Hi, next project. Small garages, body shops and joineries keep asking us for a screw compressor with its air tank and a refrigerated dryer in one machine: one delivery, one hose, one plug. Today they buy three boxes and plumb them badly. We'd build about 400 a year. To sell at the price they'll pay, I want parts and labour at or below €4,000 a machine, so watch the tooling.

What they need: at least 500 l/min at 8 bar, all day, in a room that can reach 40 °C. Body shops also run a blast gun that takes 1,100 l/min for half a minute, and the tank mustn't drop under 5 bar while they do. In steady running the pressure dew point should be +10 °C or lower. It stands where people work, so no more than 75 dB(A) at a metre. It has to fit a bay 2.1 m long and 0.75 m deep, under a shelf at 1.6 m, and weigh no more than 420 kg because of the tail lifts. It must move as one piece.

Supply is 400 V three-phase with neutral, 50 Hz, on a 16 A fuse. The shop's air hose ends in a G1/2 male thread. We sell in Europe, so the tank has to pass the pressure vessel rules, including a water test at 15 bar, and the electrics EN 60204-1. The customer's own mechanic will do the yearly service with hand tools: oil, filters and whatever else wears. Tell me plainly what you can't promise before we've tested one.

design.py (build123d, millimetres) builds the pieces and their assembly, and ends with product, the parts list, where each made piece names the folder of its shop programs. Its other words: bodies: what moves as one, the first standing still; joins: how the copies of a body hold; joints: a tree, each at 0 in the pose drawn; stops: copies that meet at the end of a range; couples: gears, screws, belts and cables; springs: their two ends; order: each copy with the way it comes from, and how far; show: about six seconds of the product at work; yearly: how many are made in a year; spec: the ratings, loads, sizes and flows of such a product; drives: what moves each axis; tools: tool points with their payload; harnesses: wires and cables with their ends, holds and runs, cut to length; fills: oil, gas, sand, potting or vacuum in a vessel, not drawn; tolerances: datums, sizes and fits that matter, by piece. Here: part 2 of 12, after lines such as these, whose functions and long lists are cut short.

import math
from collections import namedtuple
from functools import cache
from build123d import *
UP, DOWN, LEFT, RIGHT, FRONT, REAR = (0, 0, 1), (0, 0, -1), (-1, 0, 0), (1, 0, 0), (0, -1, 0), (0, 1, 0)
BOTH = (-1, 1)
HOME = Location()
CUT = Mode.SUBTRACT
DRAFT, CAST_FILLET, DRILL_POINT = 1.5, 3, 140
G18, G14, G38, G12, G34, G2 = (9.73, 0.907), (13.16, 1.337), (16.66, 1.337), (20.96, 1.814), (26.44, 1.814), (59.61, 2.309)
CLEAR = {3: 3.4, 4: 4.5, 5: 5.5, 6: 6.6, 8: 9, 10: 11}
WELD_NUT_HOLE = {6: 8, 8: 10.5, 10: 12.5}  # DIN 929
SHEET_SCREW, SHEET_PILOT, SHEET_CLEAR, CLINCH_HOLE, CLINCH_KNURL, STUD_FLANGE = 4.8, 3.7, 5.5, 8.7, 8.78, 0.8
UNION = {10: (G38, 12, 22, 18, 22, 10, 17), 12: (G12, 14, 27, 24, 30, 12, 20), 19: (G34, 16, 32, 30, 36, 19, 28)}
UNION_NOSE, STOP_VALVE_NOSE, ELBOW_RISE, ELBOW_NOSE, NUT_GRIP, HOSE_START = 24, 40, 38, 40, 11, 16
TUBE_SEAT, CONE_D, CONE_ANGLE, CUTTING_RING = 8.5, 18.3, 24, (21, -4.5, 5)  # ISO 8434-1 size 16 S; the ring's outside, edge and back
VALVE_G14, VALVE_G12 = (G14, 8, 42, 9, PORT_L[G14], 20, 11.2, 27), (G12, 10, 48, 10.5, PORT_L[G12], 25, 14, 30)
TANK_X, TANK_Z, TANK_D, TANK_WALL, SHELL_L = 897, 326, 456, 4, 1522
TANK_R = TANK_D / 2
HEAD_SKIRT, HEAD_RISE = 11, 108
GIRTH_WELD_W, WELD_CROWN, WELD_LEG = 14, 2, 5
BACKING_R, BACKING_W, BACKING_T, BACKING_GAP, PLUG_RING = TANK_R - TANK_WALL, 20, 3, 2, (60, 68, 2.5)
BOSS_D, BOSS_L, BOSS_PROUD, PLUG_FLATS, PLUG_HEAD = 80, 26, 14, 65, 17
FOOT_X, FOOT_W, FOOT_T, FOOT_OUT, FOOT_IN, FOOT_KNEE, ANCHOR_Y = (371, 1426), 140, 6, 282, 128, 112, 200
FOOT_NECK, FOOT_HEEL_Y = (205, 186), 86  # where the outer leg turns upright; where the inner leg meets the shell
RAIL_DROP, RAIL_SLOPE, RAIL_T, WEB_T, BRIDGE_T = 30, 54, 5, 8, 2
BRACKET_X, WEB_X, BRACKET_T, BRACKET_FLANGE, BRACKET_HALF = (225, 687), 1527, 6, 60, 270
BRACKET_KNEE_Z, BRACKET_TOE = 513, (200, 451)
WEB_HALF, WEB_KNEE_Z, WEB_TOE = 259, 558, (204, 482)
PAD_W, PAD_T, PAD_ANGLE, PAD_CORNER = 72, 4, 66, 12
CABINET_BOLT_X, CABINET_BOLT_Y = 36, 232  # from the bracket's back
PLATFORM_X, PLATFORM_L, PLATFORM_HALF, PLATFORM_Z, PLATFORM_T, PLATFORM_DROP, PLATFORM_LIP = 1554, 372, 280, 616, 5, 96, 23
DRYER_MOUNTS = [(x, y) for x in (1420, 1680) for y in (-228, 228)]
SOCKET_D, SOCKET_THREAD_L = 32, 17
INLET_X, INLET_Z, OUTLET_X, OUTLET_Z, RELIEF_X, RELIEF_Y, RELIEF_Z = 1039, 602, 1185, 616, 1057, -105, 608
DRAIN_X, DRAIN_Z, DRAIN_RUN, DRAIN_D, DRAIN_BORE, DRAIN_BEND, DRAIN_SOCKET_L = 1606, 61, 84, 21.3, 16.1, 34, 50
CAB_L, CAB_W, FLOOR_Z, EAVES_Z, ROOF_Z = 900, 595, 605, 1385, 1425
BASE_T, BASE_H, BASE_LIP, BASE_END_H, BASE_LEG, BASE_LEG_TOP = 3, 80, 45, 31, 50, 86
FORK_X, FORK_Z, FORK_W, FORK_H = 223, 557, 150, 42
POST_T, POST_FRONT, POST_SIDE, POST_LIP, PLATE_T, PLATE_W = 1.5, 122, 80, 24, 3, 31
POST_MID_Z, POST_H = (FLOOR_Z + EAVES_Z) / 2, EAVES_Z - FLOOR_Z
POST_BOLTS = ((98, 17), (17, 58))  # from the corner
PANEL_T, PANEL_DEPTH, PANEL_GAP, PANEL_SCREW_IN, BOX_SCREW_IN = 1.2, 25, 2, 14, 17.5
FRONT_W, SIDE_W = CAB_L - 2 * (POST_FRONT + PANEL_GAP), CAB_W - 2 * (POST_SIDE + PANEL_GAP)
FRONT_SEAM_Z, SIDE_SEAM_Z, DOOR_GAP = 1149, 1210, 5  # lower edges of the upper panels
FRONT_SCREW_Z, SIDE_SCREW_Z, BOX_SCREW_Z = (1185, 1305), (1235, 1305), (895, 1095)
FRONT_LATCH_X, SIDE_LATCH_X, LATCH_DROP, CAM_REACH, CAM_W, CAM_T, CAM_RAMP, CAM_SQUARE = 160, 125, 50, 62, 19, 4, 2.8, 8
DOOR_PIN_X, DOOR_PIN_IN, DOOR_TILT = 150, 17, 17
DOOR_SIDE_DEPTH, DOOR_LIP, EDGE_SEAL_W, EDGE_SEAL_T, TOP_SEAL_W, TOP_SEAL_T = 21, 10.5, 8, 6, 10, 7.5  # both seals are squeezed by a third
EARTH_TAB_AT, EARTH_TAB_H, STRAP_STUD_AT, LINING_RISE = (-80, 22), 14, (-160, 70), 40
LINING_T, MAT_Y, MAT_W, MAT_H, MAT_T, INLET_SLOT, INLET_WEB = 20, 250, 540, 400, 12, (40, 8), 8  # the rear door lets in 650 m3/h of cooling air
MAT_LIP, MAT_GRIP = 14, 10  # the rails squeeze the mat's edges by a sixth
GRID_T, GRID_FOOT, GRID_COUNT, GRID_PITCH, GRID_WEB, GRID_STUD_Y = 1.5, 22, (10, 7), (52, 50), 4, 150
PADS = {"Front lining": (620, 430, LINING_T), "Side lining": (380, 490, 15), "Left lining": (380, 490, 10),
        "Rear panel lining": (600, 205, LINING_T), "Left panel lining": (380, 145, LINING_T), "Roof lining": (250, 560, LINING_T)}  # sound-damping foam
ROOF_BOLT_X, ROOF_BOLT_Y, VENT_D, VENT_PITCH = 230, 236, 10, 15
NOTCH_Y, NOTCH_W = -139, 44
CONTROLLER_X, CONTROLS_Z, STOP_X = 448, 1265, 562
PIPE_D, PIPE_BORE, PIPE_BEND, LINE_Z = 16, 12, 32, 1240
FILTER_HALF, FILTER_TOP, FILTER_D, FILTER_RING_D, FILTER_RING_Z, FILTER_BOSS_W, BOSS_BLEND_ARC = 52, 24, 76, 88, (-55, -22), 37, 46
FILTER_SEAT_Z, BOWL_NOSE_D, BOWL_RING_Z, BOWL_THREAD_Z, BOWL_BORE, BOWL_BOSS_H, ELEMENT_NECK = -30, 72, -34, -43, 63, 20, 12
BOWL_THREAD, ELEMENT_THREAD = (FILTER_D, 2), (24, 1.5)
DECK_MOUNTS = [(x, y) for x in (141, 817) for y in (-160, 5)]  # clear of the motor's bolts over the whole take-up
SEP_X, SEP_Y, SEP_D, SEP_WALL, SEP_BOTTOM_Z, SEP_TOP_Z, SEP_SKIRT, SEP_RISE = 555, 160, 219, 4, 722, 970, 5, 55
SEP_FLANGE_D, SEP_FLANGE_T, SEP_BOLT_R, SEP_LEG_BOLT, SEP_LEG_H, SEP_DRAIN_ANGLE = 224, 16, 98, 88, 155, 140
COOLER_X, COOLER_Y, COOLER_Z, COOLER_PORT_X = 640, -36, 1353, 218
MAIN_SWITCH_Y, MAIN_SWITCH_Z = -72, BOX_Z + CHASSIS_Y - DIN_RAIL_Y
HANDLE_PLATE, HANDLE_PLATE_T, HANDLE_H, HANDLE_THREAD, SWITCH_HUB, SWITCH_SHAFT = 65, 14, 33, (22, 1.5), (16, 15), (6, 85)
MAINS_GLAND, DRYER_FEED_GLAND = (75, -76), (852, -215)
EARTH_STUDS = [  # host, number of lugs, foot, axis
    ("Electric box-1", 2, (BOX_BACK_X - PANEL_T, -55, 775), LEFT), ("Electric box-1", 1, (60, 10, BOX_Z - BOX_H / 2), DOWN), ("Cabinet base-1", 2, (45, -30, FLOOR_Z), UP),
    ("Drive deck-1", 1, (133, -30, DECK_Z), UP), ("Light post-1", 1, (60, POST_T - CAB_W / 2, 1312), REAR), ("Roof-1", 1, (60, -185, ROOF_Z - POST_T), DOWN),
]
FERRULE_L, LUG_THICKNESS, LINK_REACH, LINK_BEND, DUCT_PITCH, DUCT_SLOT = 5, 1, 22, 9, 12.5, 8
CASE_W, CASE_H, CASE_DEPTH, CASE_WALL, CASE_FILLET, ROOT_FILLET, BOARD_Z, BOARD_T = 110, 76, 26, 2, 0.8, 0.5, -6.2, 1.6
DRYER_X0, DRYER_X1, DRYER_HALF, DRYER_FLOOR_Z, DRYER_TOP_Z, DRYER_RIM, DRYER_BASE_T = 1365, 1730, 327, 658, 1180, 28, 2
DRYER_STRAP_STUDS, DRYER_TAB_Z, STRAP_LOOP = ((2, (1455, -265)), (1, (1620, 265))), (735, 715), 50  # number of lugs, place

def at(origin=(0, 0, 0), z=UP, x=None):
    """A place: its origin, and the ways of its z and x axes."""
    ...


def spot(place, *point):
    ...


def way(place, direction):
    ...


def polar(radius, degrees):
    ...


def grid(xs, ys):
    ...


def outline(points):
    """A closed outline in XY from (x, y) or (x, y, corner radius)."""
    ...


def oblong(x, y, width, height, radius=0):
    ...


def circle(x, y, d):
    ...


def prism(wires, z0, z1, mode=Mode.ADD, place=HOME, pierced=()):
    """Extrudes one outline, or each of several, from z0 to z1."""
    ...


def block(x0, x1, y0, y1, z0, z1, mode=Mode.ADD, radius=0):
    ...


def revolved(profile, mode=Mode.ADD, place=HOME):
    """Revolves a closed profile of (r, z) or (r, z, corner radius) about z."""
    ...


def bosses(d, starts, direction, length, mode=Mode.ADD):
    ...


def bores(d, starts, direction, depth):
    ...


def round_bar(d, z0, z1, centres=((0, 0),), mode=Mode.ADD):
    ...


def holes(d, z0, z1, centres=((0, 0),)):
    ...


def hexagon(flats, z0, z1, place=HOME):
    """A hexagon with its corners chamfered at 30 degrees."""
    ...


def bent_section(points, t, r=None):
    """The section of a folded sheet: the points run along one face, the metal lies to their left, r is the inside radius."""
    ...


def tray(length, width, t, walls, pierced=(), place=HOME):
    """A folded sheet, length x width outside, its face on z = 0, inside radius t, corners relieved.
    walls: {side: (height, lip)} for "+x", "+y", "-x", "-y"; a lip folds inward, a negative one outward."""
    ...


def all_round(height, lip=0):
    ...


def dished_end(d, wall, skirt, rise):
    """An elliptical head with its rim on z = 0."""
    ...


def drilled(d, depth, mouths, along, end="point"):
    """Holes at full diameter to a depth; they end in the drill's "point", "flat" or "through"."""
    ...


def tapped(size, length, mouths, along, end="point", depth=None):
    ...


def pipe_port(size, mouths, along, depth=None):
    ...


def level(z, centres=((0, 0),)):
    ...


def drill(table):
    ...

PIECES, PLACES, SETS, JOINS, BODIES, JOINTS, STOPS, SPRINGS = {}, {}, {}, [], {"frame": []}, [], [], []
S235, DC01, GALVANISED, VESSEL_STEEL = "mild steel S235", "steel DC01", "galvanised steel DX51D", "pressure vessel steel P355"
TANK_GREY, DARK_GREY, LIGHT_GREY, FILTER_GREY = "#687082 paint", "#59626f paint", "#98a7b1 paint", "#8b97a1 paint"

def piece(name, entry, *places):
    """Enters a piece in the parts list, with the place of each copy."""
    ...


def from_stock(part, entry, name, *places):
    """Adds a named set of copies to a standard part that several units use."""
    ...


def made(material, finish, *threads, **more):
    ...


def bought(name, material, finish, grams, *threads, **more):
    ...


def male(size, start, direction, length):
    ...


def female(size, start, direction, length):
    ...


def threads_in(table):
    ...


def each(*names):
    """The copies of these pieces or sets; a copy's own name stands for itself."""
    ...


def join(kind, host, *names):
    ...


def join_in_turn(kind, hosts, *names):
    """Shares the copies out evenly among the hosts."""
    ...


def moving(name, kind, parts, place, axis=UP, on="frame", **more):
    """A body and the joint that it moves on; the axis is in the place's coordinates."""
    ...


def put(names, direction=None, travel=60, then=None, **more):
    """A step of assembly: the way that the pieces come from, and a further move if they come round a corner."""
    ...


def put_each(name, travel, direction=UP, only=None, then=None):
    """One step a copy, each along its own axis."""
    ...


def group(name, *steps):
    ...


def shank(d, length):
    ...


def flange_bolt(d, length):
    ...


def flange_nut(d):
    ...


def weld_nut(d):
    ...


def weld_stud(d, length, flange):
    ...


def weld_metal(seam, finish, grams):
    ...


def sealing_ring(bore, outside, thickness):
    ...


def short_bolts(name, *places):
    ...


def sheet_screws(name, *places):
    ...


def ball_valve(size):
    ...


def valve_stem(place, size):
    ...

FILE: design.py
@cache
def make_valve_body(size):
    """The shoulder of the male thread lies on z = 0; the stem points to +x."""
    port, bore, length, stud, depth, flats, ball, height = size
    top, middle = length - stud, length / 2 - stud
    with BuildPart() as body:
        round_bar(flats - 1.5, 0, top)
        hexagon(flats, 0, 5, Rot(0, 0, 30))
        hexagon(flats, top - stud - 2, top, Rot(0, 0, 30))
        round_bar(port[0], -stud, 0)
        bosses(10, [(0, 0, middle)], RIGHT, 0.62 * height)
        holes(bore, -stud, top)
        holes(port[0], top - depth, top)
        with Locations((0, 0, middle)):
            Sphere(ball / 2 + 0.15, rotation=(0, 0, 180), mode=CUT)
        bores(5.2, [(0, 0, middle)], RIGHT, height)
    return body.part


@cache
def make_valve_handle(size):
    """Ball, stem along z and handle; the bore lies along the handle."""
    port, bore, *_, ball, height = size
    low = 0.62 * height + 0.3
    with BuildPart() as handle:
        Sphere(ball / 2, rotation=(0, 0, 90))
        round_bar(5, 0, low)
        bores(bore, [(-ball, 0, 0)], RIGHT, 2 * ball)
        round_bar(12, low, height)
        prism(oblong(0, 0, 26, 5.5, 2.7) if port == G12 else oblong(11, 0, 22, 6, 2.5), low, height)
        holes(4.4, height - 1.5, height)
    return handle.part


def add_valve(name, size, place, colour, shut=0, finish="nickel"):
    """A ball valve and its joint; shut: the quarter turn that closes it, if it is drawn so."""
    unit, *threads = ball_valve(size)
    piece(f"{name} body", bought(unit, "brass", finish, 95 if size == VALVE_G12 else 62, *threads), place)
    piece(f"{name} handle", bought(unit, "aluminium", colour, 8), valve_stem(place, size) * Rot(0, 0, shut))
    moving(name.lower(), "hinge", [f"{name} handle"], valve_stem(place, size), DOWN if shut >= 0 else UP, range=[0, 90], holds_by=each(f"{name} body", f"{name} handle"))


def put_valve(name, travel=30):
    return put([f"{name} body", f"{name} handle"], way(PLACES[f"{name} body"][0], UP), travel)


def add_mounts(name, d, height, size, stud, places):
    """Bonded rubber mounts, standing on their places."""
    unit = f"rubber buffer mount {d} x {height} M{size}, two studs {stud} mm"
    piece(f"{name} plate", bought(unit, "zinc steel", "zinc steel", round(0.02 * d * d), male(size, 0, DOWN, stud)), *[p * end for p in places for end in (HOME, at((0, 0, height), DOWN))])
    piece(f"{name} rubber", bought(unit, "rubber, 55 shore a", "black rubber", round(0.0008 * d * d * height), flexible=True), *places)


def make_mount_plate(d, size, stud):
    with BuildPart() as plate:
        round_bar(d, 0, 2)
        shank(size, stud)
    return plate.part


def make_mount_rubber(d, height):
    with BuildPart() as rubber:
        round_bar(d, 2, height - 2)
    return rubber.part


def add_glands(name, size, seats):
    """Cable glands with their lock nuts; seats: place on the wall, wall thickness."""
    unit = f"domed nylon cable gland, thread M{size} x 1.5 x 8"
    piece(name, bought(unit, "pa6", "black plastic", size / 2, male((size, 1.5), 0, DOWN, 8)), *[p for p, _ in seats])
    nut = bought(f"gland lock nut M{size} x 1.5, nylon", "pa6", "black plastic", 1.5, female((size, 1.5), 0, UP, 5))
    from_stock(f"M{size} gland nut", nut, f"{name} nut", *[p * at((0, 0, -t), DOWN) for p, t in seats])


@cache
def make_gland(size, cable):
    with BuildPart() as gland:
        round_bar(size, -8, 0)
        hexagon(size + 3, 0, 5.5)
        revolved([(0, 5), (size / 2 + 0.5, 5), (size / 2 + 0.5, 23, 3), (0, 23)])
        hexagon(size + 3, 8, 17)
        holes(cable + 2, -8, 12)
        holes(cable, 12, 23)
    return gland.part


# ---------------------------------------------------------------- Receiver


def shell_z(y):
    """Height of the shell's underside."""
    return TANK_Z - math.sqrt(TANK_R**2 - y**2)


SHELL_HOLES = [drilled(SOCKET_D + 0.2, 45, level(TANK_R, [(INLET_X - TANK_X, 0), (OUTLET_X - TANK_X, 0), (RELIEF_X - TANK_X, RELIEF_Y)]), DOWN, "through"),
               drilled(DRAIN_D + 0.2, 5, [(DRAIN_X - TANK_X, 0, -TANK_R)], UP, "through")]


def rolled_shell():
    with BuildPart() as shell:
        with BuildSketch(Plane((0, 0, 0), x_dir=REAR, z_dir=RIGHT)):  # long seam at the rear
            Circle(TANK_R)
            Circle(TANK_R - TANK_WALL, mode=CUT)
        extrude(amount=SHELL_L / 2, both=True)
    return shell.part


def make_receiver_shell():
    with BuildPart() as shell:
        add(rolled_shell())
        drill(SHELL_HOLES)
    return shell.part


def make_receiver_head():
    with BuildPart() as head:
        dished_end(TANK_D, TANK_WALL, HEAD_SKIRT, HEAD_RISE)
        holes(BOSS_D + 0.2, 0, TANK_R)
    return head.part


def make_backing_ring():
    """It centres a head on the shell and carries the root of the girth weld; its gap lies at the bottom, where the condensate passes."""
    with BuildPart() as ring:
        with BuildSketch(Plane.XZ.rotated((0, 0, BACKING_GAP / 2 - 90))):
            with Locations((BACKING_R - BACKING_T / 2, 0)):
                Rectangle(BACKING_T, BACKING_W)
        revolve(axis=Axis.Z, revolution_arc=360 - BACKING_GAP)
    return ring.part


def make_girth_weld():
    with BuildPart() as bead:
        with BuildSketch(Plane.XZ):
            with BuildLine():
                crown = ThreePointArc((TANK_R, -GIRTH_WELD_W / 2), (TANK_R + WELD_CROWN, 0), (TANK_R, GIRTH_WELD_W / 2))
                Line(crown @ 1, crown @ 0)
            make_face()
        revolve(axis=Axis.Z)
    return bead.part


def make_foot_weld():
    """It fills the wedge between the top of a foot and the shell."""
    root, face, toe = FOOT_NECK[0] - FOOT_T, FOOT_NECK[0], FOOT_NECK[0] + 0.5
    with BuildPart() as bead:
        with BuildSketch(Plane.YZ):
            with BuildLine():
                legs = Polyline((-face, shell_z(root)), (-root, shell_z(root)), (-root, shell_z(toe)), (-toe, shell_z(toe)))
                SagittaArc(legs @ 0, legs @ 1, WELD_CROWN)
            make_face()
            with Locations((0, TANK_Z)):
                Circle(TANK_R, mode=CUT)
        extrude(amount=FOOT_W / 2, both=True)
    return bead.part


def make_socket_weld(y):
    """The fillet round an upright socket that stands y off the receiver's axis."""
    tilt, r = math.asin(y / TANK_R), SOCKET_D / 2
    with BuildPart() as bead:
        for radius, rise in ((r + WELD_LEG + 2, -2), (r - 1, WELD_LEG + 1)):
            with BuildSketch(Plane((0, y, TANK_R * math.cos(tilt) + rise), RIGHT, (0, math.sin(tilt), math.cos(tilt)))):
                Ellipse(radius, radius / math.cos(tilt))
        loft(ruled=True)
        holes(SOCKET_D, 0, TANK_D, [(0, y)])
        bores(TANK_D, [(-SOCKET_D, 0, 0)], RIGHT, 2 * SOCKET_D)
    return bead.part


def make_boss_weld():
    root, toe = [(r, HEAD_SKIRT + HEAD_RISE * math.sqrt(1 - (r / TANK_R) ** 2)) for r in (BOSS_D / 2, BOSS_D / 2 + WELD_LEG)]
    with BuildPart() as bead:
        revolved([root, toe, (root[0], root[1] + WELD_LEG)])
    return bead.part


def make_pad_weld():
    with BuildPart() as bead:
        add(make_doubler_pad(WELD_LEG))
        chamfer(max(bead.faces(), key=lambda face: face.area).edges(), PAD_T - 0.5)
        add(make_doubler_pad(), mode=CUT)
    return bead.part


def make_inspection_boss():
    with BuildPart() as boss:
        round_bar(BOSS_D, -BOSS_L, 0)
        chamfer(boss.edges().group_by(Axis.Z)[-1], 2)
        holes(G2[0], -BOSS_L, 0)
    return boss.part


def make_inspection_plug():
    with BuildPart() as plug:
        hexagon(PLUG_FLATS, 0, PLUG_HEAD)
        round_bar(G2[0], -22, 0)
        holes(44, -22, 4)
    return plug.part


def make_foot():
    """One strap: down from the shell, along the floor and up again."""
    neck_y, neck_z = FOOT_NECK
    lean = (Vector(FOOT_IN - FOOT_HEEL_Y, shell_z(FOOT_HEEL_Y))).normalized()
    heel = Vector(-FOOT_HEEL_Y, shell_z(FOOT_HEEL_Y)) + Vector(lean.Y, -lean.X) * FOOT_T - lean * 0.1
    with BuildPart() as foot:
        line = [(-neck_y, shell_z(neck_y - FOOT_T)), (-neck_y, neck_z), (-FOOT_OUT, FOOT_KNEE), (-FOOT_OUT, 0), (-FOOT_IN, 0), (heel.X, heel.Y)]
        prism(bent_section(line, FOOT_T, 8), -FOOT_W / 2, FOOT_W / 2, place=Plane.YZ.location)
        holes(14, 0, FOOT_T, [(0, -ANCHOR_Y)])
    return foot.part


def make_foot_rail():
    slope = (Vector(FOOT_OUT - FOOT_NECK[0], FOOT_NECK[1] - FOOT_KNEE)).normalized() * RAIL_SLOPE
    half = (FOOT_X[1] - FOOT_X[0] - FOOT_W) / 2
    with BuildPart() as rail:
        prism(bent_section([(slope.X, slope.Y), (0, 0), (0, -RAIL_DROP)], RAIL_T, 9), -half, half, place=Plane.YZ.location)
    return rail.part


def make_doubler_pad(margin=0):
    angle = PAD_ANGLE + math.degrees(margin / TANK_R)
    with BuildPart() as pad:
        with BuildSketch(Plane.YZ):
            Circle(TANK_R + PAD_T)
            Circle(TANK_R, mode=CUT)
            Polygon((0, 0), polar(2 * TANK_D, 90 - angle), polar(2 * TANK_D, 90 + angle), align=None, mode=Mode.INTERSECT)
        extrude(amount=PAD_W / 2 + margin, both=True)
        fillet(pad.edges().filter_by(lambda e: abs(e.length - PAD_T) < 0.01), PAD_CORNER + margin)
    return pad.part


def saddle_outline(half, top, knee_z, toe):
    """A web across the shell, about the receiver's axis."""
    side = [(toe[0], toe[1] - TANK_Z), (half, knee_z - TANK_Z), (half, top - TANK_Z)]
    return outline(side + [(-y, z) for y, z in side[::-1]])


def make_cabinet_bracket():
    top = FLOOR_Z - BASE_T
    with BuildPart() as bracket:
        prism(bent_section([(BRACKET_FLANGE, top - TANK_Z), (0, top - TANK_Z), (0, 0)], BRACKET_T, 8), -BRACKET_HALF, BRACKET_HALF, place=Plane.XZ.location)
        prism(saddle_outline(BRACKET_HALF, top, BRACKET_KNEE_Z, BRACKET_TOE), 0, BRACKET_FLANGE, Mode.INTERSECT, Plane.YZ.location)
        bores(TANK_D + 2 * PAD_T, [(0, 0, 0)], RIGHT, BRACKET_T)
        holes(CLEAR[10], TANK_R, TANK_D, [(CABINET_BOLT_X, s * CABINET_BOLT_Y) for s in BOTH])
    return bracket.part


def make_platform_web():
    with BuildPart() as web:
        prism(saddle_outline(WEB_HALF, PLATFORM_Z - PLATFORM_T, WEB_KNEE_Z, WEB_TOE), -WEB_T / 2, WEB_T / 2, place=Plane.YZ.location)
        bores(TANK_D + 2 * PAD_T, [(-WEB_T / 2, 0, 0)], RIGHT, WEB_T)
    return web.part


def make_dryer_platform():
    side = [(PLATFORM_HALF - PLATFORM_LIP, -PLATFORM_DROP - PLATFORM_LIP), (PLATFORM_HALF, -PLATFORM_DROP), (PLATFORM_HALF, 0)]
    with BuildPart() as platform:
        prism(bent_section(side + [(-y, z) for y, z in side[::-1]], PLATFORM_T), -PLATFORM_L / 2, PLATFORM_L / 2, place=Plane.YZ.location)
        holes(10, -PLATFORM_T, 0, [(x - PLATFORM_X, y) for x, y in DRYER_MOUNTS])
    return platform.part


NAMEPLATE = Pos(0, 177, 105) * Rot(-25, 0, 0)


def make_nameplate_bridge():
    """A bridge on the head's shoulder, in the head's coordinates; its legs are cut to the dish."""
    half, high, t, face = 55, 63, BRIDGE_T, NAMEPLATE
    shrink = math.sqrt(1 - ((half - t) / TANK_R) ** 2)
    with BuildPart() as bridge:
        prism(bent_section([(half, -45), (half, 0), (-half, 0), (-half, -45)], t), -high / 2, high / 2, place=face * Plane.XZ.location)
        prism([circle(x, y, 3.2) for x, y in grid((-44, 44), (-25, 25))], -t, 0, CUT, face)
        with BuildSketch(Plane.YZ):
            with Locations((0, HEAD_SKIRT)):
                Ellipse(TANK_R * shrink, HEAD_RISE * shrink)
        extrude(amount=half, both=True, mode=CUT)
    return bridge.part


def socket(port=G12, finish=TANK_GREY):
    return made(S235, finish, female(port, 0, DOWN, SOCKET_THREAD_L))


def socket_port(length, port):
    return [tapped(port, SOCKET_THREAD_L, level(0), DOWN, "through", length)]


@cache
def make_socket(length, port=G12, d=SOCKET_D):
    """A weld socket with its mouth on z = 0."""
    with BuildPart() as body:
        round_bar(d, -length, 0)
        chamfer(body.edges().filter_by(GeomType.CIRCLE), 1)
        drill(socket_port(length, port))
    return body.part


DRAIN_DROP = TANK_Z - TANK_R + TANK_WALL - DRAIN_Z
DRAIN_PIPE = [(0, 0, 0), (0, 0, -DRAIN_DROP), (DRAIN_RUN, 0, -DRAIN_DROP)], DRAIN_D, DRAIN_BORE, DRAIN_BEND
DRAIN_PORT, DRAIN_SEAT = [tapped(G14, 13, level(0), DOWN, "through", DRAIN_SOCKET_L)], [drilled(DRAIN_D + 0.2, 8, level(-DRAIN_SOCKET_L), UP, "flat")]


def make_drain_socket():
    with BuildPart() as body:
        round_bar(26, -DRAIN_SOCKET_L, 0)
        chamfer(body.edges().filter_by(GeomType.CIRCLE), 1)
        drill(DRAIN_PORT + DRAIN_SEAT)
    return body.part


def drain_mouth(pipe):
    return pipe * at((DRAIN_RUN + DRAIN_SOCKET_L - 8, 0, 0), RIGHT, UP)


HEADS = [at((TANK_X + s * SHELL_L / 2, 0, TANK_Z), (s, 0, 0), (0, s, 0)) for s in (1, -1)]
FEET = [Pos(x, 0, 0) * Rot(0, 0, a) for x in FOOT_X for a in (0, 180)]
INSPECTION = [head * Pos(0, 0, HEAD_SKIRT + HEAD_RISE + BOSS_PROUD) for head in HEADS]
DRAINS = [Pos(DRAIN_X, 0, DRAIN_Z), Pos(SEP_X, SEP_Y, SEP_BOTTOM_Z - SEP_SKIRT - SEP_RISE - (TANK_Z - TANK_R - DRAIN_Z)) * Rot(0, 0, SEP_DRAIN_ANGLE)]

piece("Receiver shell", made(VESSEL_STEEL, TANK_GREY), Pos(TANK_X, 0, TANK_Z))
piece("Receiver head", made(VESSEL_STEEL, TANK_GREY), *HEADS)
piece("Backing ring", made(VESSEL_STEEL, "steel"), *HEADS)
piece("Girth weld", bought("submerged-arc welding wire ISO 14171-A S2, as deposited", "mild steel", TANK_GREY, 215), *HEADS)
piece("Foot weld", weld_metal("at a foot", TANK_GREY, 55), *FEET)
piece("Boss weld", weld_metal("round a boss", TANK_GREY, 25), *HEADS)
piece("Socket weld", weld_metal("round a socket", TANK_GREY, 12), *[Pos(x, 0, TANK_Z) for x in (INLET_X, OUTLET_X)])
piece("Relief socket weld", weld_metal("round a socket on the slope", TANK_GREY, 12), Pos(RELIEF_X, 0, TANK_Z))
piece("Inspection boss", made(S235, TANK_GREY, female(G2, 0, DOWN, BOSS_L)), *INSPECTION)
piece("Inspection plug", bought("hexagon head plug G2, steel, zinc plated", "steel", "zinc steel", 720, male(G2, 0, DOWN, 22)), *[p * Pos(0, 0, PLUG_RING[2]) * Rot(0, 0, 30) for p in INSPECTION])
piece("Inspection plug ring", sealing_ring(*PLUG_RING), *INSPECTION)
piece("Foot", made(S235, TANK_GREY), *FEET)
piece("Foot rail", made(S235, TANK_GREY), *[Pos(sum(FOOT_X) / 2, 0, FOOT_KNEE) * Rot(0, 0, a) * Pos(0, -FOOT_OUT, 0) for a in (0, 180)])
piece("Doubler pad", made(S235, TANK_GREY), *[Pos(x, 0, TANK_Z) for x in (*(b + BRACKET_T / 2 for b in BRACKET_X), WEB_X)])
piece("Doubler weld", weld_metal("round a doubler", TANK_GREY, 130), *PLACES["Doubler pad"])
piece("Cabinet bracket", made(S235, TANK_GREY), *[Pos(x, 0, TANK_Z) for x in BRACKET_X])
piece("Platform web", made(S235, TANK_GREY), Pos(WEB_X, 0, TANK_Z))
piece("Dryer platform", made(S235, TANK_GREY), Pos(PLATFORM_X, 0, PLATFORM_Z))
piece("Nameplate bridge", made(S235, TANK_GREY), HEADS[0])
piece("Inlet socket", socket(), Pos(INLET_X, 0, INLET_Z))
piece("Outlet socket", socket(), Pos(OUTLET_X, 0, OUTLET_Z))
piece("Relief socket", socket(), Pos(RELIEF_X, RELIEF_Y, RELIEF_Z))
piece("Drain pipe", made(S235, TANK_GREY), *[corner * Pos(0, 0, DRAIN_DROP) for corner in DRAINS])
piece("Drain socket", made(S235, TANK_GREY, *threads_in(DRAIN_PORT)), *map(drain_mouth, DRAINS))
add_valve("Receiver drain", VALVE_G14, drain_mouth(DRAINS[0]), "black plastic", -90)

# Submerged arc on the seams, MAG elsewhere
join("weld", "Receiver shell", "Receiver head", "Foot", "Doubler pad", "Inlet socket", "Outlet socket", "Relief socket", "Drain pipe-1")
join("weld", "Receiver shell", "Backing ring", "Girth weld", "Socket weld", "Relief socket weld", "Doubler weld")
join_in_turn("weld", each("Foot"), "Foot weld")
join_in_turn("weld", each("Inspection boss"), "Boss weld")
join_in_turn("weld", each("Receiver head"), "Inspection boss")
join_in_turn("weld", each("Drain pipe"), "Drain socket")
join_in_turn("weld", each("Doubler pad")[:2], "Cabinet bracket")
join("weld", "Foot rail-1", "Foot-1", "Foot-3")
join("weld", "Foot rail-2", "Foot-2", "Foot-4")
join("weld", "Platform web", "Doubler pad-3", "Dryer platform")
join("weld", "Receiver head-1", "Nameplate bridge")

RECEIVER_STEPS = [
    put("Receiver shell"), *put_each("Backing ring", 30), *put_each("Receiver head", 60), put("Girth weld", in_place="poured"), *put_each("Inspection boss", 40),
    put(["Inlet socket", "Outlet socket", "Relief socket"], UP), put(["Boss weld", "Socket weld", "Relief socket weld"], in_place="poured"), put("Drain pipe-1", DOWN, 20), put("Drain socket-1", RIGHT, 130),
    put(["Foot-1", "Foot-3"], FRONT, 250), put(["Foot-2", "Foot-4"], REAR, 250), put("Foot weld", in_place="poured"), put("Foot rail-1", FRONT, 80), put("Foot rail-2", REAR, 80),
    put("Doubler pad", UP, 220), put("Doubler weld", in_place="poured"), put(["Cabinet bracket", "Platform web"], UP, 200), put("Dryer platform", RIGHT, 450), put("Nameplate bridge", RIGHT, 100),
    *put_each("Inspection plug ring", 20), *put_each("Inspection plug", 40), put_valve("Receiver drain", 100),
]


# ---------------------------------------------------------------- Cabinet

# The walls seen from inside: x along the wall from its middle, y the height over the floor, z inward.
FRONT_WALL, REAR_WALL = at((CAB_L / 2, -CAB_W / 2, 0), REAR, LEFT), at((CAB_L / 2, CAB_W / 2, 0), FRONT, RIGHT)
RIGHT_WALL, LEFT_WALL = at((CAB_L, 0, 0), LEFT, FRONT), at((0, 0, 0), RIGHT, REAR)
# name, wall, width, seam, latch place, screw heights
WALLS = [("Front", FRONT_WALL, FRONT_W, FRONT_SEAM_Z, FRONT_LATCH_X, FRONT_SCREW_Z), ("Rear", REAR_WALL, FRONT_W, FRONT_SEAM_Z, FRONT_LATCH_X, FRONT_SCREW_Z),
         ("Right", RIGHT_WALL, SIDE_W, SIDE_SEAM_Z, SIDE_LATCH_X, SIDE_SCREW_Z), ("Left", LEFT_WALL, SIDE_W, SIDE_SEAM_Z, SIDE_LATCH_X, SIDE_SCREW_Z)]
# Front left, front right, rear right, rear left: one post, stood either way up
CORNERS = [Pos(x, s * CAB_W / 2, 0) * turn for x, s, turn in ((0, -1, HOME), (CAB_L, -1, Rot(0, 180, 0)), (CAB_L, 1, Rot(0, 0, 180)), (0, 1, Rot(180, 0, 0)))]
CORNER_BOLTS = [tuple(spot(corner, x, y, 0))[:2] for corner in CORNERS for x, y in POST_BOLTS]
CABINET_BOLTS = grid([x + CABINET_BOLT_X for x in BRACKET_X], (-CABINET_BOLT_Y, CABINET_BOLT_Y))
DOOR_PINS = [wall * at((s * DOOR_PIN_X, FLOOR_Z + PANEL_T, DOOR_PIN_IN), (0, 1, 0)) for _, wall, *_ in WALLS for s in BOTH]
LATCHES = [wall * Pos(s * x, seam - LATCH_DROP, 0) for _, wall, _, seam, x, _ in WALLS for s in BOTH]
STRAP_STUDS = range(len(EARTH_STUDS) + 1, len(EARTH_STUDS) + len(WALLS) + 1)  # one more earth stud behind each door
EARTH_STUDS += [("Cabinet base-1", 1, spot(wall, STRAP_STUD_AT[0], FLOOR_Z, STRAP_STUD_AT[1]), UP) for _, wall, *_ in WALLS]
DRYER_STUDS = range(STRAP_STUDS.stop, STRAP_STUDS.stop + len(DRYER_STRAP_STUDS))
EARTH_STUDS += [("Dryer base-1", lugs, (x, y, DRYER_FLOOR_Z), UP) for lugs, (x, y) in DRYER_STRAP_STUDS]
ROOF_BOLTS = [(x, y) for x, y in grid((-ROOF_BOLT_X, 0, ROOF_BOLT_X), (-ROOF_BOLT_Y, 0, ROOF_BOLT_Y)) if x or y]
SEP_BOLTS = [(SEP_X + s * SEP_LEG_BOLT, SEP_Y) for s in BOTH]


def make_cabinet_base():
    """Its origin is on the floor plate, at the middle of the left edge."""
    half = CAB_W / 2
    with BuildPart() as base:
        tray(CAB_L, CAB_W, BASE_T, {"+x": (BASE_H, 0), "-x": (BASE_H, 0), "+y": (BASE_H, BASE_LIP), "-y": (BASE_H, BASE_LIP)}, place=at((CAB_L / 2, 0, 0), DOWN))
        arch = [(half - BASE_LEG, -BASE_H), (half - BASE_LEG_TOP, -BASE_END_H, 6), (BASE_LEG_TOP - half, -BASE_END_H, 6), (BASE_LEG - half, -BASE_H)]
        prism(outline(arch), 0, CAB_L, CUT, Plane.YZ.location)  # the ends clear the receiver
        prism([oblong(CAB_L / 2 + s * FORK_X, FORK_Z - FLOOR_Z, FORK_W, FORK_H, 8) for s in BOTH], -half, half, CUT, Plane.XZ.location)
        prism([oblong(x + BRACKET_FLANGE / 2, 0, BRACKET_FLANGE + 8, 2 * BRACKET_HALF + 6) for x in BRACKET_X], -BASE_H, BASE_T - BASE_H, CUT)  # the lips clear the brackets
        for d, centres in ((WELD_NUT_HOLE[10], CABINET_BOLTS), (WELD_NUT_HOLE[6], CORNER_BOLTS), (CLEAR[10], DECK_MOUNTS), (CLEAR[8], SEP_BOLTS),
                           (9, [tuple(p.position)[:2] for p in DOOR_PINS]), (20.5, [MAINS_GLAND]), (16.5, [DRYER_FEED_GLAND])):
            holes(d, -BASE_T, 0, centres)
    return base.part


def make_post():
    """Its origin is on the cabinet's corner, at half height."""
    line = [(PANEL_DEPTH, POST_SIDE + POST_LIP), (PANEL_DEPTH, POST_SIDE), (0, POST_SIDE), (0, 0), (POST_FRONT, 0), (POST_FRONT, PANEL_DEPTH), (POST_FRONT + POST_LIP, PANEL_DEPTH)]
    with BuildPart() as post:
        prism(bent_section(line, POST_T), -POST_H / 2, POST_H / 2)
        bores(SHEET_CLEAR, [(POST_FRONT + PANEL_SCREW_IN, PANEL_DEPTH, s * (z - POST_MID_Z)) for z in FRONT_SCREW_Z for s in BOTH], REAR, POST_T)
        bores(SHEET_CLEAR, [(PANEL_DEPTH, POST_SIDE + PANEL_SCREW_IN, s * (z - POST_MID_Z)) for z in SIDE_SCREW_Z for s in BOTH], RIGHT, POST_T)
        bores(SHEET_CLEAR, [(PANEL_DEPTH, POST_SIDE + BOX_SCREW_IN, z - POST_MID_Z) for z in BOX_SCREW_Z], RIGHT, POST_T)
    return post.part


def make_corner_plate(hole):
    t, far_x, far_y = POST_T, POST_FRONT - 4, POST_SIDE - 4
    with BuildPart() as plate:
        prism(outline([(5, t), (far_x, t), (far_x, PLATE_W, 4), (PLATE_W, PLATE_W, 6), (PLATE_W, far_y, 4), (t, far_y), (t, 5)]), -PLATE_T / 2, PLATE_T / 2)
        holes(hole, -PLATE_T / 2, PLATE_T / 2, POST_BOLTS)
    return plate.part


def make_roof():
    x0, y0 = COOLER_X - CAB_L / 2, -COOLER_Y
    vents = [circle(x0 + (i + j % 2 / 2) * VENT_PITCH, y0 + 13 * j, VENT_D) for j in range(-15, 16) for i in range(-12, 13 - j % 2)]
    with BuildPart() as roof:
        tray(CAB_L, CAB_W, POST_T, all_round(ROOF_Z - EAVES_Z - 1), vents + [circle(x0 + x, y0 + y, CLEAR[6]) for x, y in ROOF_BOLTS])
    return roof.part

def upper_panel(width, seam_z, screw_zs, pierced=()):
    """A fixed panel with its lower edge on y = 0; the latches catch behind its lower lip."""
    height = EAVES_Z - 1 - seam_z
    walls = {"+x": (PANEL_DEPTH, 22), "-x": (PANEL_DEPTH, 22), "-y": (PANEL_DEPTH, 18), "+y": (PANEL_DEPTH - 5, 0)}
    tray(width, height, PANEL_T, walls, [Pos(0, -height / 2) * w for w in pierced], Pos(0, height / 2))
    holes(SHEET_PILOT, PANEL_DEPTH - PANEL_T, PANEL_DEPTH, [(s * (width / 2 + PANEL_GAP - PANEL_SCREW_IN), z - seam_z) for s in BOTH for z in screw_zs])


def make_control_panel():
    y = CONTROLS_Z - FRONT_SEAM_Z
    with BuildPart() as panel:
        upper_panel(FRONT_W, FRONT_SEAM_Z, FRONT_SCREW_Z, [oblong(CAB_L / 2 - CONTROLLER_X, y, CASE_W + 0.6, CASE_H + 0.6, 1), circle(CAB_L / 2 - STOP_X, y, 22.3)])
    return panel.part


def make_rear_panel():
    with BuildPart() as panel:
        upper_panel(FRONT_W, FRONT_SEAM_Z, FRONT_SCREW_Z)
    return panel.part


def make_left_panel():
    with BuildPart() as panel:
        upper_panel(SIDE_W, SIDE_SEAM_Z, SIDE_SCREW_Z)
    return panel.part


def make_right_panel():
    x, low = -NOTCH_Y, COOLER_Z - SIDE_SEAM_Z - NOTCH_W / 2
    with BuildPart() as panel:
        upper_panel(SIDE_W, SIDE_SEAM_Z, SIDE_SCREW_Z)
        prism(oblong(x, low + 60, NOTCH_W, 120, NOTCH_W / 2), 0, PANEL_DEPTH, CUT)  # the delivery pipe passes here
    return panel.part


def door_height(seam_z):
    return seam_z - DOOR_GAP - FLOOR_Z


def door(width, seam_z, latch_x, pierced=()):
    """A lift-off door standing on y = 0; the lips of its sides carry seals, which bear on the posts."""
    height, walls = door_height(seam_z), {**all_round(PANEL_DEPTH), "+x": (DOOR_SIDE_DEPTH, DOOR_LIP), "-x": (DOOR_SIDE_DEPTH, DOOR_LIP)}
    tray(width, height, PANEL_T, walls, [Pos(0, -height / 2) * w for w in pierced], Pos(0, height / 2))
    flatted = (Face(circle(0, 0, 19.2)) & Face(oblong(0, 0, 16.2, 20))).face().outer_wire()
    prism([Pos(s * latch_x, seam_z - LATCH_DROP - FLOOR_Z) * flatted for s in BOTH], 0, PANEL_T, CUT)
    bores(6.5, [(s * DOOR_PIN_X, 0, DOOR_PIN_IN) for s in BOTH], (0, 1, 0), PANEL_T)


def make_front_door():
    with BuildPart() as panel:
        door(FRONT_W, FRONT_SEAM_Z, FRONT_LATCH_X)
    return panel.part


def make_rear_door():
    slots = [oblong((INLET_SLOT[0] + INLET_WEB) * i, MAT_Y + (INLET_SLOT[1] + INLET_WEB) * j, *INLET_SLOT) for i, j in grid(range(-5, 6), range(-11, 12))]
    with BuildPart() as panel:
        door(FRONT_W, FRONT_SEAM_Z, FRONT_LATCH_X, slots)
    return panel.part


def make_side_door():
    with BuildPart() as panel:
        door(SIDE_W, SIDE_SEAM_Z, SIDE_LATCH_X)
    return panel.part


def make_left_door():
    """The main switch's handle stands in its window."""
    with BuildPart() as panel:
        door(SIDE_W, SIDE_SEAM_Z, SIDE_LATCH_X, [oblong(MAIN_SWITCH_Y, MAIN_SWITCH_Z - FLOOR_Z, HANDLE_PLATE + 8, HANDLE_PLATE + 8, 8)])
    return panel.part


def make_left_lining():
    """It closes round the plate of the main switch's handle."""
    with BuildPart() as lining:
        add(make_pad(*PADS["Left lining"]))
        prism(oblong(MAIN_SWITCH_Y, MAIN_SWITCH_Z - FLOOR_Z - LINING_RISE, HANDLE_PLATE + 1, HANDLE_PLATE + 1, 5), 0, LINING_T, CUT)
    return lining.part


def make_edge_seal(seam_z):
    return make_pad(EDGE_SEAL_W, door_height(seam_z) - 4 * PANEL_T, EDGE_SEAL_T)


def make_top_seal(width):
    return make_pad(width - 4 * PANEL_T, TOP_SEAL_T, TOP_SEAL_W)


def make_earth_tab():
    with BuildPart() as tab:
        block(-8, 8, -10, 0.4, 0, 0.8)  # the foot takes two spot welds
        block(-3.15, 3.15, -0.4, 0.4, 0, EARTH_TAB_H)  # DIN 46244 blade 6.3 x 0.8
        chamfer(tab.edges().filter_by(Axis.Y).group_by(Axis.Z)[-1], 0.9)
        bores(1.7, [(0, -1, EARTH_TAB_H - 4.5)], REAR, 2)
    return tab.part


def make_pad(width, height, t):
    """A cut pad with the middle of its lower edge at the origin."""
    with BuildPart() as pad:
        block(-width / 2, width / 2, 0, height, 0, t)
    return pad.part


def make_mat_rail():
    with BuildPart() as rail:
        prism(bent_section([(-MAT_LIP, MAT_GRIP), (0, MAT_GRIP), (0, 0), (16, 0)], 1), -MAT_W / 2, MAT_W / 2, place=Plane.YZ.location)
    return rail.part


GRID_W, GRID_H, GRID_RISE = MAT_W + 4 * GRID_T, MAT_H - 2 * MAT_LIP - 2, MAT_T + GRID_T
GRID_STUDS = grid([s * (GRID_W / 2 + GRID_FOOT - 10) for s in BOTH], (-GRID_STUD_Y, GRID_STUD_Y))
MAT_SEAT = REAR_WALL * Pos(0, FLOOR_Z + MAT_Y, PANEL_T)


def make_mat_grid():
    """The air presses the mat on it; it lies between the rails, and its walls close the mat's sides."""
    windows = grid(*[[(k - (count - 1) / 2) * pitch for k in range(count)] for count, pitch in zip(GRID_COUNT, GRID_PITCH)])
    with BuildPart() as support:
        tray(GRID_W, GRID_H, GRID_T, {"+x": (GRID_RISE, -GRID_FOOT), "-x": (GRID_RISE, -GRID_FOOT)},
             [oblong(x, y, GRID_PITCH[0] - GRID_WEB, GRID_PITCH[1] - GRID_WEB, 3) for x, y in windows], at(z=DOWN))
        holes(9, -GRID_RISE, 0, GRID_STUDS)
    return support.part


def make_door_pin():
    with BuildPart() as pin:
        revolved([(0, 2), (7, 2), (7, 0), (3, 0), (3, -8), (1.8, -11), (0, -11)])
    return pin.part


def make_latch_barrel():
    """The door's face is z = 0, and z points into the cabinet."""
    with BuildPart() as barrel:
        round_bar(19, -3, PANEL_DEPTH - 0.1)
        block(-8, 8, -10, 10, -3, PANEL_DEPTH, Mode.INTERSECT)
        revolved([(0, -3), (11, -3), (11, -5.5), (9.5, -7), (0, -7)])
        holes(13.1, -7, PANEL_DEPTH)
    return barrel.part


def make_latch_pull():
    """The finger pull under the barrel's head."""
    with BuildPart() as pull:
        revolved([(9.6, 0), (16.5, 0), (16.5, -6, 2), (11.2, -6), (11.2, -3), (9.6, -3)])
        prism(outline([(-13, 0), (-20, 0), (-29, -13, 1.5), (-26, -16, 1.5), (-13, -5)]), -11, 11, place=Plane.YZ.location)
    return pull.part


def make_latch_plug():
    with BuildPart() as plug:
        round_bar(13, -7, PANEL_DEPTH + 0.05)
        prism(oblong(0, 0, CAM_SQUARE, CAM_SQUARE), PANEL_DEPTH, PANEL_DEPTH + CAM_T - 0.4)
        revolved([(3, -7), (4.7, -7), (4.7, 1), (3, 1)], CUT)  # takes the tubular key
    return plug.part


def make_latch_cam():
    back, half = PANEL_DEPTH + 0.05, CAM_W / 2
    with BuildPart() as cam:
        prism(outline([(-half, -half, 7), (half, -half, 7), (half, CAM_REACH, 4), (-half, CAM_REACH, 4)]), back, back + CAM_T, pierced=[oblong(0, 0, CAM_SQUARE, CAM_SQUARE)])
        prism([outline([(3 * s, back), (half * s, back), (half * s, back + CAM_RAMP)]) for s in BOTH], -CAM_REACH, -CAM_REACH / 2, CUT, Plane.XZ.location)  # ramps draw the door onto its seals
        prism(outline([(CAM_REACH - 5, back), (CAM_REACH, back), (CAM_REACH, back + CAM_RAMP)]), -half, half, CUT, Plane.YZ.location)
        hexagon(13, back + CAM_T, back + CAM_T + 4)
    return cam.part


def add_door_seals(name, walls):
    """Strips on the lips of both sides, and along the top."""
    width, height = walls[0][2], door_height(walls[0][3])
    piece(f"{name} edge seal", bought(f"self-adhesive sealing strip {EDGE_SEAL_W} x {EDGE_SEAL_T}, EPDM sponge, cut to {height - 5}", "EPDM foam", "black rubber", 4),
          *[wall * Pos(s * ((width - EDGE_SEAL_W) / 2 - 2 * PANEL_T), FLOOR_Z + 2 * PANEL_T, DOOR_SIDE_DEPTH) for _, wall, *_ in walls for s in BOTH])
    piece(f"{name} top seal", bought(f"self-adhesive sealing strip {TOP_SEAL_W} x {TOP_SEAL_T}, EPDM sponge, cut to {width - 5}", "EPDM foam", "black rubber", 6),
          *[wall * Pos(0, FLOOR_Z + height, (PANEL_DEPTH - TOP_SEAL_W) / 2) for _, wall, *_ in walls])


piece("Cabinet base", made(S235, DARK_GREY), Pos(0, 0, FLOOR_Z))
piece("Base weld nut", weld_nut(10), *[Pos(x, y, FLOOR_Z) for x, y in CABINET_BOLTS])
piece("Cabinet bolt", flange_bolt(10, 20), *[at((x, y, FLOOR_Z - BASE_T - BRACKET_T), DOWN) for x, y in CABINET_BOLTS])
piece("Light post", made(DC01, LIGHT_GREY, folder="post"), Pos(0, 0, POST_MID_Z) * CORNERS[0])
piece("Post", made(DC01, DARK_GREY), *[Pos(0, 0, POST_MID_Z) * corner for corner in CORNERS[1:]])
piece("Post end plate", made(S235, DARK_GREY), *[Pos(0, 0, z) * corner for corner in CORNERS for z in (FLOOR_Z + PLATE_T / 2, EAVES_Z - PLATE_T / 2)])
short_bolts("Post bolt", *[Pos(x, y, FLOOR_Z + PLATE_T) for x, y in CORNER_BOLTS])
piece("Roof", made(DC01, DARK_GREY), at((CAB_L / 2, 0, ROOF_Z), DOWN))
piece("Roof corner plate", made(S235, DARK_GREY), *[Pos(0, 0, EAVES_Z + PLATE_T / 2) * corner for corner in CORNERS])
short_bolts("Eaves bolt", *[at((x, y, EAVES_Z - PLATE_T), DOWN) for x, y in CORNER_BOLTS])
short_bolts("Roof bolt", *[Pos(COOLER_X + x, COOLER_Y + y, ROOF_Z) for x, y in ROOF_BOLTS])
piece("Control panel", made(DC01, DARK_GREY), FRONT_WALL * Pos(0, FRONT_SEAM_Z))
piece("Rear panel", made(DC01, DARK_GREY), REAR_WALL * Pos(0, FRONT_SEAM_Z))
piece("Right panel", made(DC01, DARK_GREY), RIGHT_WALL * Pos(0, SIDE_SEAM_Z))
piece("Left panel", made(DC01, DARK_GREY), LEFT_WALL * Pos(0, SIDE_SEAM_Z))
sheet_screws("Panel screw", *[wall * Pos(s * (width / 2 + PANEL_GAP - PANEL_SCREW_IN), z, PANEL_DEPTH + POST_T) for _, wall, width, _, _, zs in WALLS for s in BOTH for z in zs])
piece("Front door", made(DC01, DARK_GREY), FRONT_WALL * Pos(0, FLOOR_Z))
piece("Rear door", made(DC01, DARK_GREY), REAR_WALL * Pos(0, FLOOR_Z))
piece("Side door", made(DC01, DARK_GREY), RIGHT_WALL * Pos(0, FLOOR_Z))
piece("Left door", made(DC01, DARK_GREY), LEFT_WALL * Pos(0, FLOOR_Z))
piece("Front lining", made("foam", "dark grey foam"), FRONT_WALL * Pos(0, FLOOR_Z + LINING_RISE, PANEL_T))
piece("Side lining", made("foam", "dark grey foam"), RIGHT_WALL * Pos(0, FLOOR_Z + LINING_RISE, PANEL_T))
piece("Left lining", made("foam", "dark grey foam"), LEFT_WALL * Pos(0, FLOOR_Z + LINING_RISE, PANEL_T))
piece("Rear panel lining", made("foam", "dark grey foam"), REAR_WALL * Pos(0, FRONT_SEAM_Z + 22, PANEL_T))
piece("Left panel lining", made("foam", "dark grey foam"), LEFT_WALL * Pos(0, SIDE_SEAM_Z + 22, PANEL_T))
piece("Roof lining", made("foam", "dark grey foam"), at((255, PADS["Roof lining"][1] / 2, ROOF_Z - POST_T), DOWN))
piece("Mat rail", made(DC01, DARK_GREY), *[MAT_SEAT * Rot(0, 0, a) * Pos(0, MAT_H / 2) for a in (0, 180)])
piece("Inlet mat", bought(f"filter mat G3, {MAT_W} x {MAT_H} x {MAT_T}", "open-cell foam", "black foam", 65), MAT_SEAT * Pos(0, -MAT_H / 2))
piece("Mat grid", made(GALVANISED, "zinc steel"), MAT_SEAT * Pos(0, 0, GRID_RISE))
piece("Grid stud", weld_stud(6, 12, 7.5), *[MAT_SEAT * Pos(x, y) for x, y in GRID_STUDS])
piece("Grid nut", flange_nut(6), *[MAT_SEAT * Pos(x, y, GRID_T) for x, y in GRID_STUDS])
piece("Door pin", made(S235, DARK_GREY), *DOOR_PINS)
add_door_seals("Wide door", WALLS[:2])
add_door_seals("Side door", WALLS[2:])
LATCH = "quarter-turn cam lock 19 x 25 with finger pull, cam 62, tubular key"
piece("Latch barrel", bought(LATCH, "zinc die-cast", "chrome", 26, male((19, 1), 0, UP, 20)), *LATCHES)
piece("Latch pull", bought(LATCH, "pa6", "black plastic", 5), *LATCHES)
piece("Latch plug", bought(LATCH, "zinc die-cast", "chrome", 24), *LATCHES)
piece("Latch cam", bought(LATCH, "zinc steel", "zinc steel", 40), *LATCHES)
piece("Latch nut", bought(LATCH, "zinc steel", "zinc steel", 4, female((19, 1), 0, UP, 4)), *[p * Pos(0, 0, PANEL_T) for p in LATCHES])
piece("Earth stud", weld_stud(6, 16, 13), *[at(foot, axis) for *_, foot, axis in EARTH_STUDS])
piece("Earth nut", flange_nut(6), *[at(foot, axis) * Pos(0, 0, STUD_FLANGE + lugs * LUG_THICKNESS) for _, lugs, foot, axis in EARTH_STUDS])

DOORS = each("Front door", "Rear door", "Side door", "Left door")
LININGS = [["Front lining-1"], [], ["Side lining-1"], ["Left lining-1"]]
EDGE_SEALS, TOP_SEALS = each("Wide door edge seal", "Side door edge seal"), each("Wide door top seal", "Side door top seal")
join_in_turn("weld", each("Light post", "Post"), "Post end plate")
join_in_turn("weld", DOORS, "Door pin")
join_in_turn("weld", [host for host, *_ in EARTH_STUDS], "Earth stud")
join("weld", "Roof", "Roof corner plate")
join("weld", "Cabinet base", "Base weld nut")
join("weld", "Rear door", "Mat rail", "Grid stud")  # spot and stud welds
for lined in ("Rear panel", "Left panel", "Roof"):
    join("glue", lined, f"{lined} lining")


def hang_door(k):
    """A door stands on two pins; unlocked, it rolls out over the base's edge until the pins bind, and lifts off."""
    side, wall = WALLS[k][:2]
    name, pair = f"{side.lower()} door", (2 * k + 1, 2 * k + 2)
    latches = [f"{side.lower()} latch {n}" for n in (1, 2)]
    fixed = [f"{part}-{n}" for part in ("Door pin", "Latch barrel", "Latch pull", "Latch nut") for n in pair]
    inlet = ["Mat rail", "Inlet mat", "Mat grid", "Grid stud", "Grid nut"] * (side == "Rear")
    edge_seals, tab = EDGE_SEALS[2 * k:2 * k + 2], f"Earth tab-{k + 1}"
    join("glue", DOORS[k], *LININGS[k], TOP_SEALS[k], *edge_seals)
    moving(name, "hinge", [DOORS[k], *LININGS[k], TOP_SEALS[k], *edge_seals, tab, *fixed, *inlet], wall * Pos(0, FLOOR_Z - 2 * BASE_T, 2 * BASE_T), LEFT,
           range=[0, 12 if side == "Right" else DOOR_TILT], after={latch: 90 for latch in latches}, lifts_off=True, holds_by="hand")  # the right one meets the delivery pipe; a door rolls on an edge and has no hinge
    for latch, n, sign in zip(latches, pair, BOTH):
        moving(latch, "hinge", [f"Latch plug-{n}", f"Latch cam-{n}"], LATCHES[n - 1], (0, 0, sign), on=name, range=[0, 90], holds_by=[f"Latch barrel-{n}", f"Latch plug-{n}"])
    inward, outward = way(wall, UP), way(wall, DOWN)
    steps = [put(DOORS[k]), put([f"Door pin-{n}" for n in pair], UP, 15, inward * 40), put(tab, inward, 40)]
    if inlet:
        steps += [put(["Mat rail", "Grid stud"], inward, 40), put("Inlet mat", inward, 40)]  # the mat is bowed, and tucked under both rails
        steps += [put("Mat grid", inward, 40), put("Grid nut", inward, 20)]
    steps += [put([*LININGS[k], *edge_seals], inward, 40), put(TOP_SEALS[k], UP, 20)]
    for n in pair:
        steps += [put([f"Latch barrel-{n}", f"Latch pull-{n}", f"Latch plug-{n}"], outward, 40), put(f"Latch nut-{n}", inward, 40), put(f"Latch cam-{n}", inward, 20)]
    return [group(name, *steps), put(f"@{name}", UP, 10, outward * 60, turn={"at": JOINTS[-3]["at"], "axis": JOINTS[-3]["axis"], "angle": 5})]


DOOR_STEPS = [step for k in range(4) for step in hang_door(k)]
PANEL_STEPS = [group(name.lower(), put(name), put(f"{name} lining", inward, 40)) for name, inward in (("Rear panel", FRONT), ("Left panel", RIGHT))]
POST_STEPS = [step for k, post in enumerate(each("Light post", "Post")) for step in (
    group(f"post {k + 1}", put(post), put(f"Post end plate-{2 * k + 1}", DOWN, 20), put(f"Post end plate-{2 * k + 2}", UP, 20), *[put("Earth stud-5", REAR)] * (k == 0)), put(f"@post {k + 1}", UP, 800))]


# ---------------------------------------------------------------- Pipework and line filters


CONE_SLOPE = math.tan(math.radians(CONE_ANGLE / 2))


def make_tube_fitting(fitting, mouth):
    """The tube goes in through the cone, and butts on the shoulder behind it."""
    r = PIPE_D / 2 + 0.08
    with BuildPart() as body:
        add(fitting)
        revolved([(0, 0), (CONE_D / 2, 0), (r, (r - CONE_D / 2) / CONE_SLOPE), (r, -TUBE_SEAT), (0, -TUBE_SEAT)], CUT, mouth)
    return body.part


def make_cutting_ring():
    """The cone's mouth is z = 0. The nut drives the ring into the cone, where it seals and bites the tube."""
    outside, edge, back = CUTTING_RING
    tube, cone, collar = PIPE_D / 2, CONE_D / 2, outside / 2
    with BuildPart() as ring:
        revolved([(tube, edge), (cone + edge * CONE_SLOPE, edge), (cone, 0), (cone, 1.5), (collar, 1.5), (collar, back - 2), (collar - 2, back), (tube, back)])
    return ring.part


def make_union_nut():
    """The cone's mouth is z = 0; the nut bears on the ring's back at 45 degrees."""
    _, _, _, size, flats, *_ = UNION[12]
    collar, back = CUTTING_RING[0] / 2, CUTTING_RING[2]
    with BuildPart() as nut:
        hexagon(flats, -NUT_GRIP, 19)
        revolved([(0, -NUT_GRIP), (size / 2, -NUT_GRIP), (size / 2, back - 2 + collar - size / 2), (0, back - 2 + collar)], CUT)
        holes(PIPE_D + 0.2, 0, 19)
    return nut.part


FILTER_PORTS = [*[pipe_port(G12, [(s * FILTER_HALF, 0, 0)], (-s, 0, 0), 18) for s in BOTH], drilled(15, FILTER_HALF, [(-FILTER_HALF, 0, 0)], RIGHT), drilled(15, 27, [(FILTER_HALF, 0, 0)], LEFT)]
ELEMENT_PORT = [tapped(ELEMENT_THREAD, 12, level(FILTER_SEAT_Z), UP), drilled(18, 38, level(FILTER_SEAT_Z), UP)]


def port_blends():
    """Fillets between a filter head and its port bosses: up their sides, leaning with the draft, and underneath."""
    high, ring, body, half = FILTER_RING_Z[1], FILTER_RING_D / 2, FILTER_D / 2 + 1.5, FILTER_BOSS_W / 2
    root, rise = math.sqrt(body**2 - half**2), FILTER_TOP - 4 - high
    beside = [(root + 3, half - 0.1), (root, half, CAST_FILLET), (root - 1.7, half + 2.6), (root - 5, half - 4), (root + 3, half - 4)]
    for a, b in grid(BOTH, BOTH):
        add(Solid.extrude(Pos(0, 0, high) * Face(outline([(a * x, b * y, *corner) for x, y, *corner in beside])), (-1.2 * a, -1.45 * b, rise)))
    under = Plane.XZ * Face(outline([(ring - 2, high + 1), (ring + 2.5, high + 1), (ring + 2.5, high), (ring + 0.1, high, 2), (ring - 0.3, high - 4), (ring - 2, high - 4)]))
    add([Rot(0, 0, side - BOSS_BLEND_ARC / 2) * Solid.revolve(under, BOSS_BLEND_ARC, Axis.Z) for side in (0, 180)])
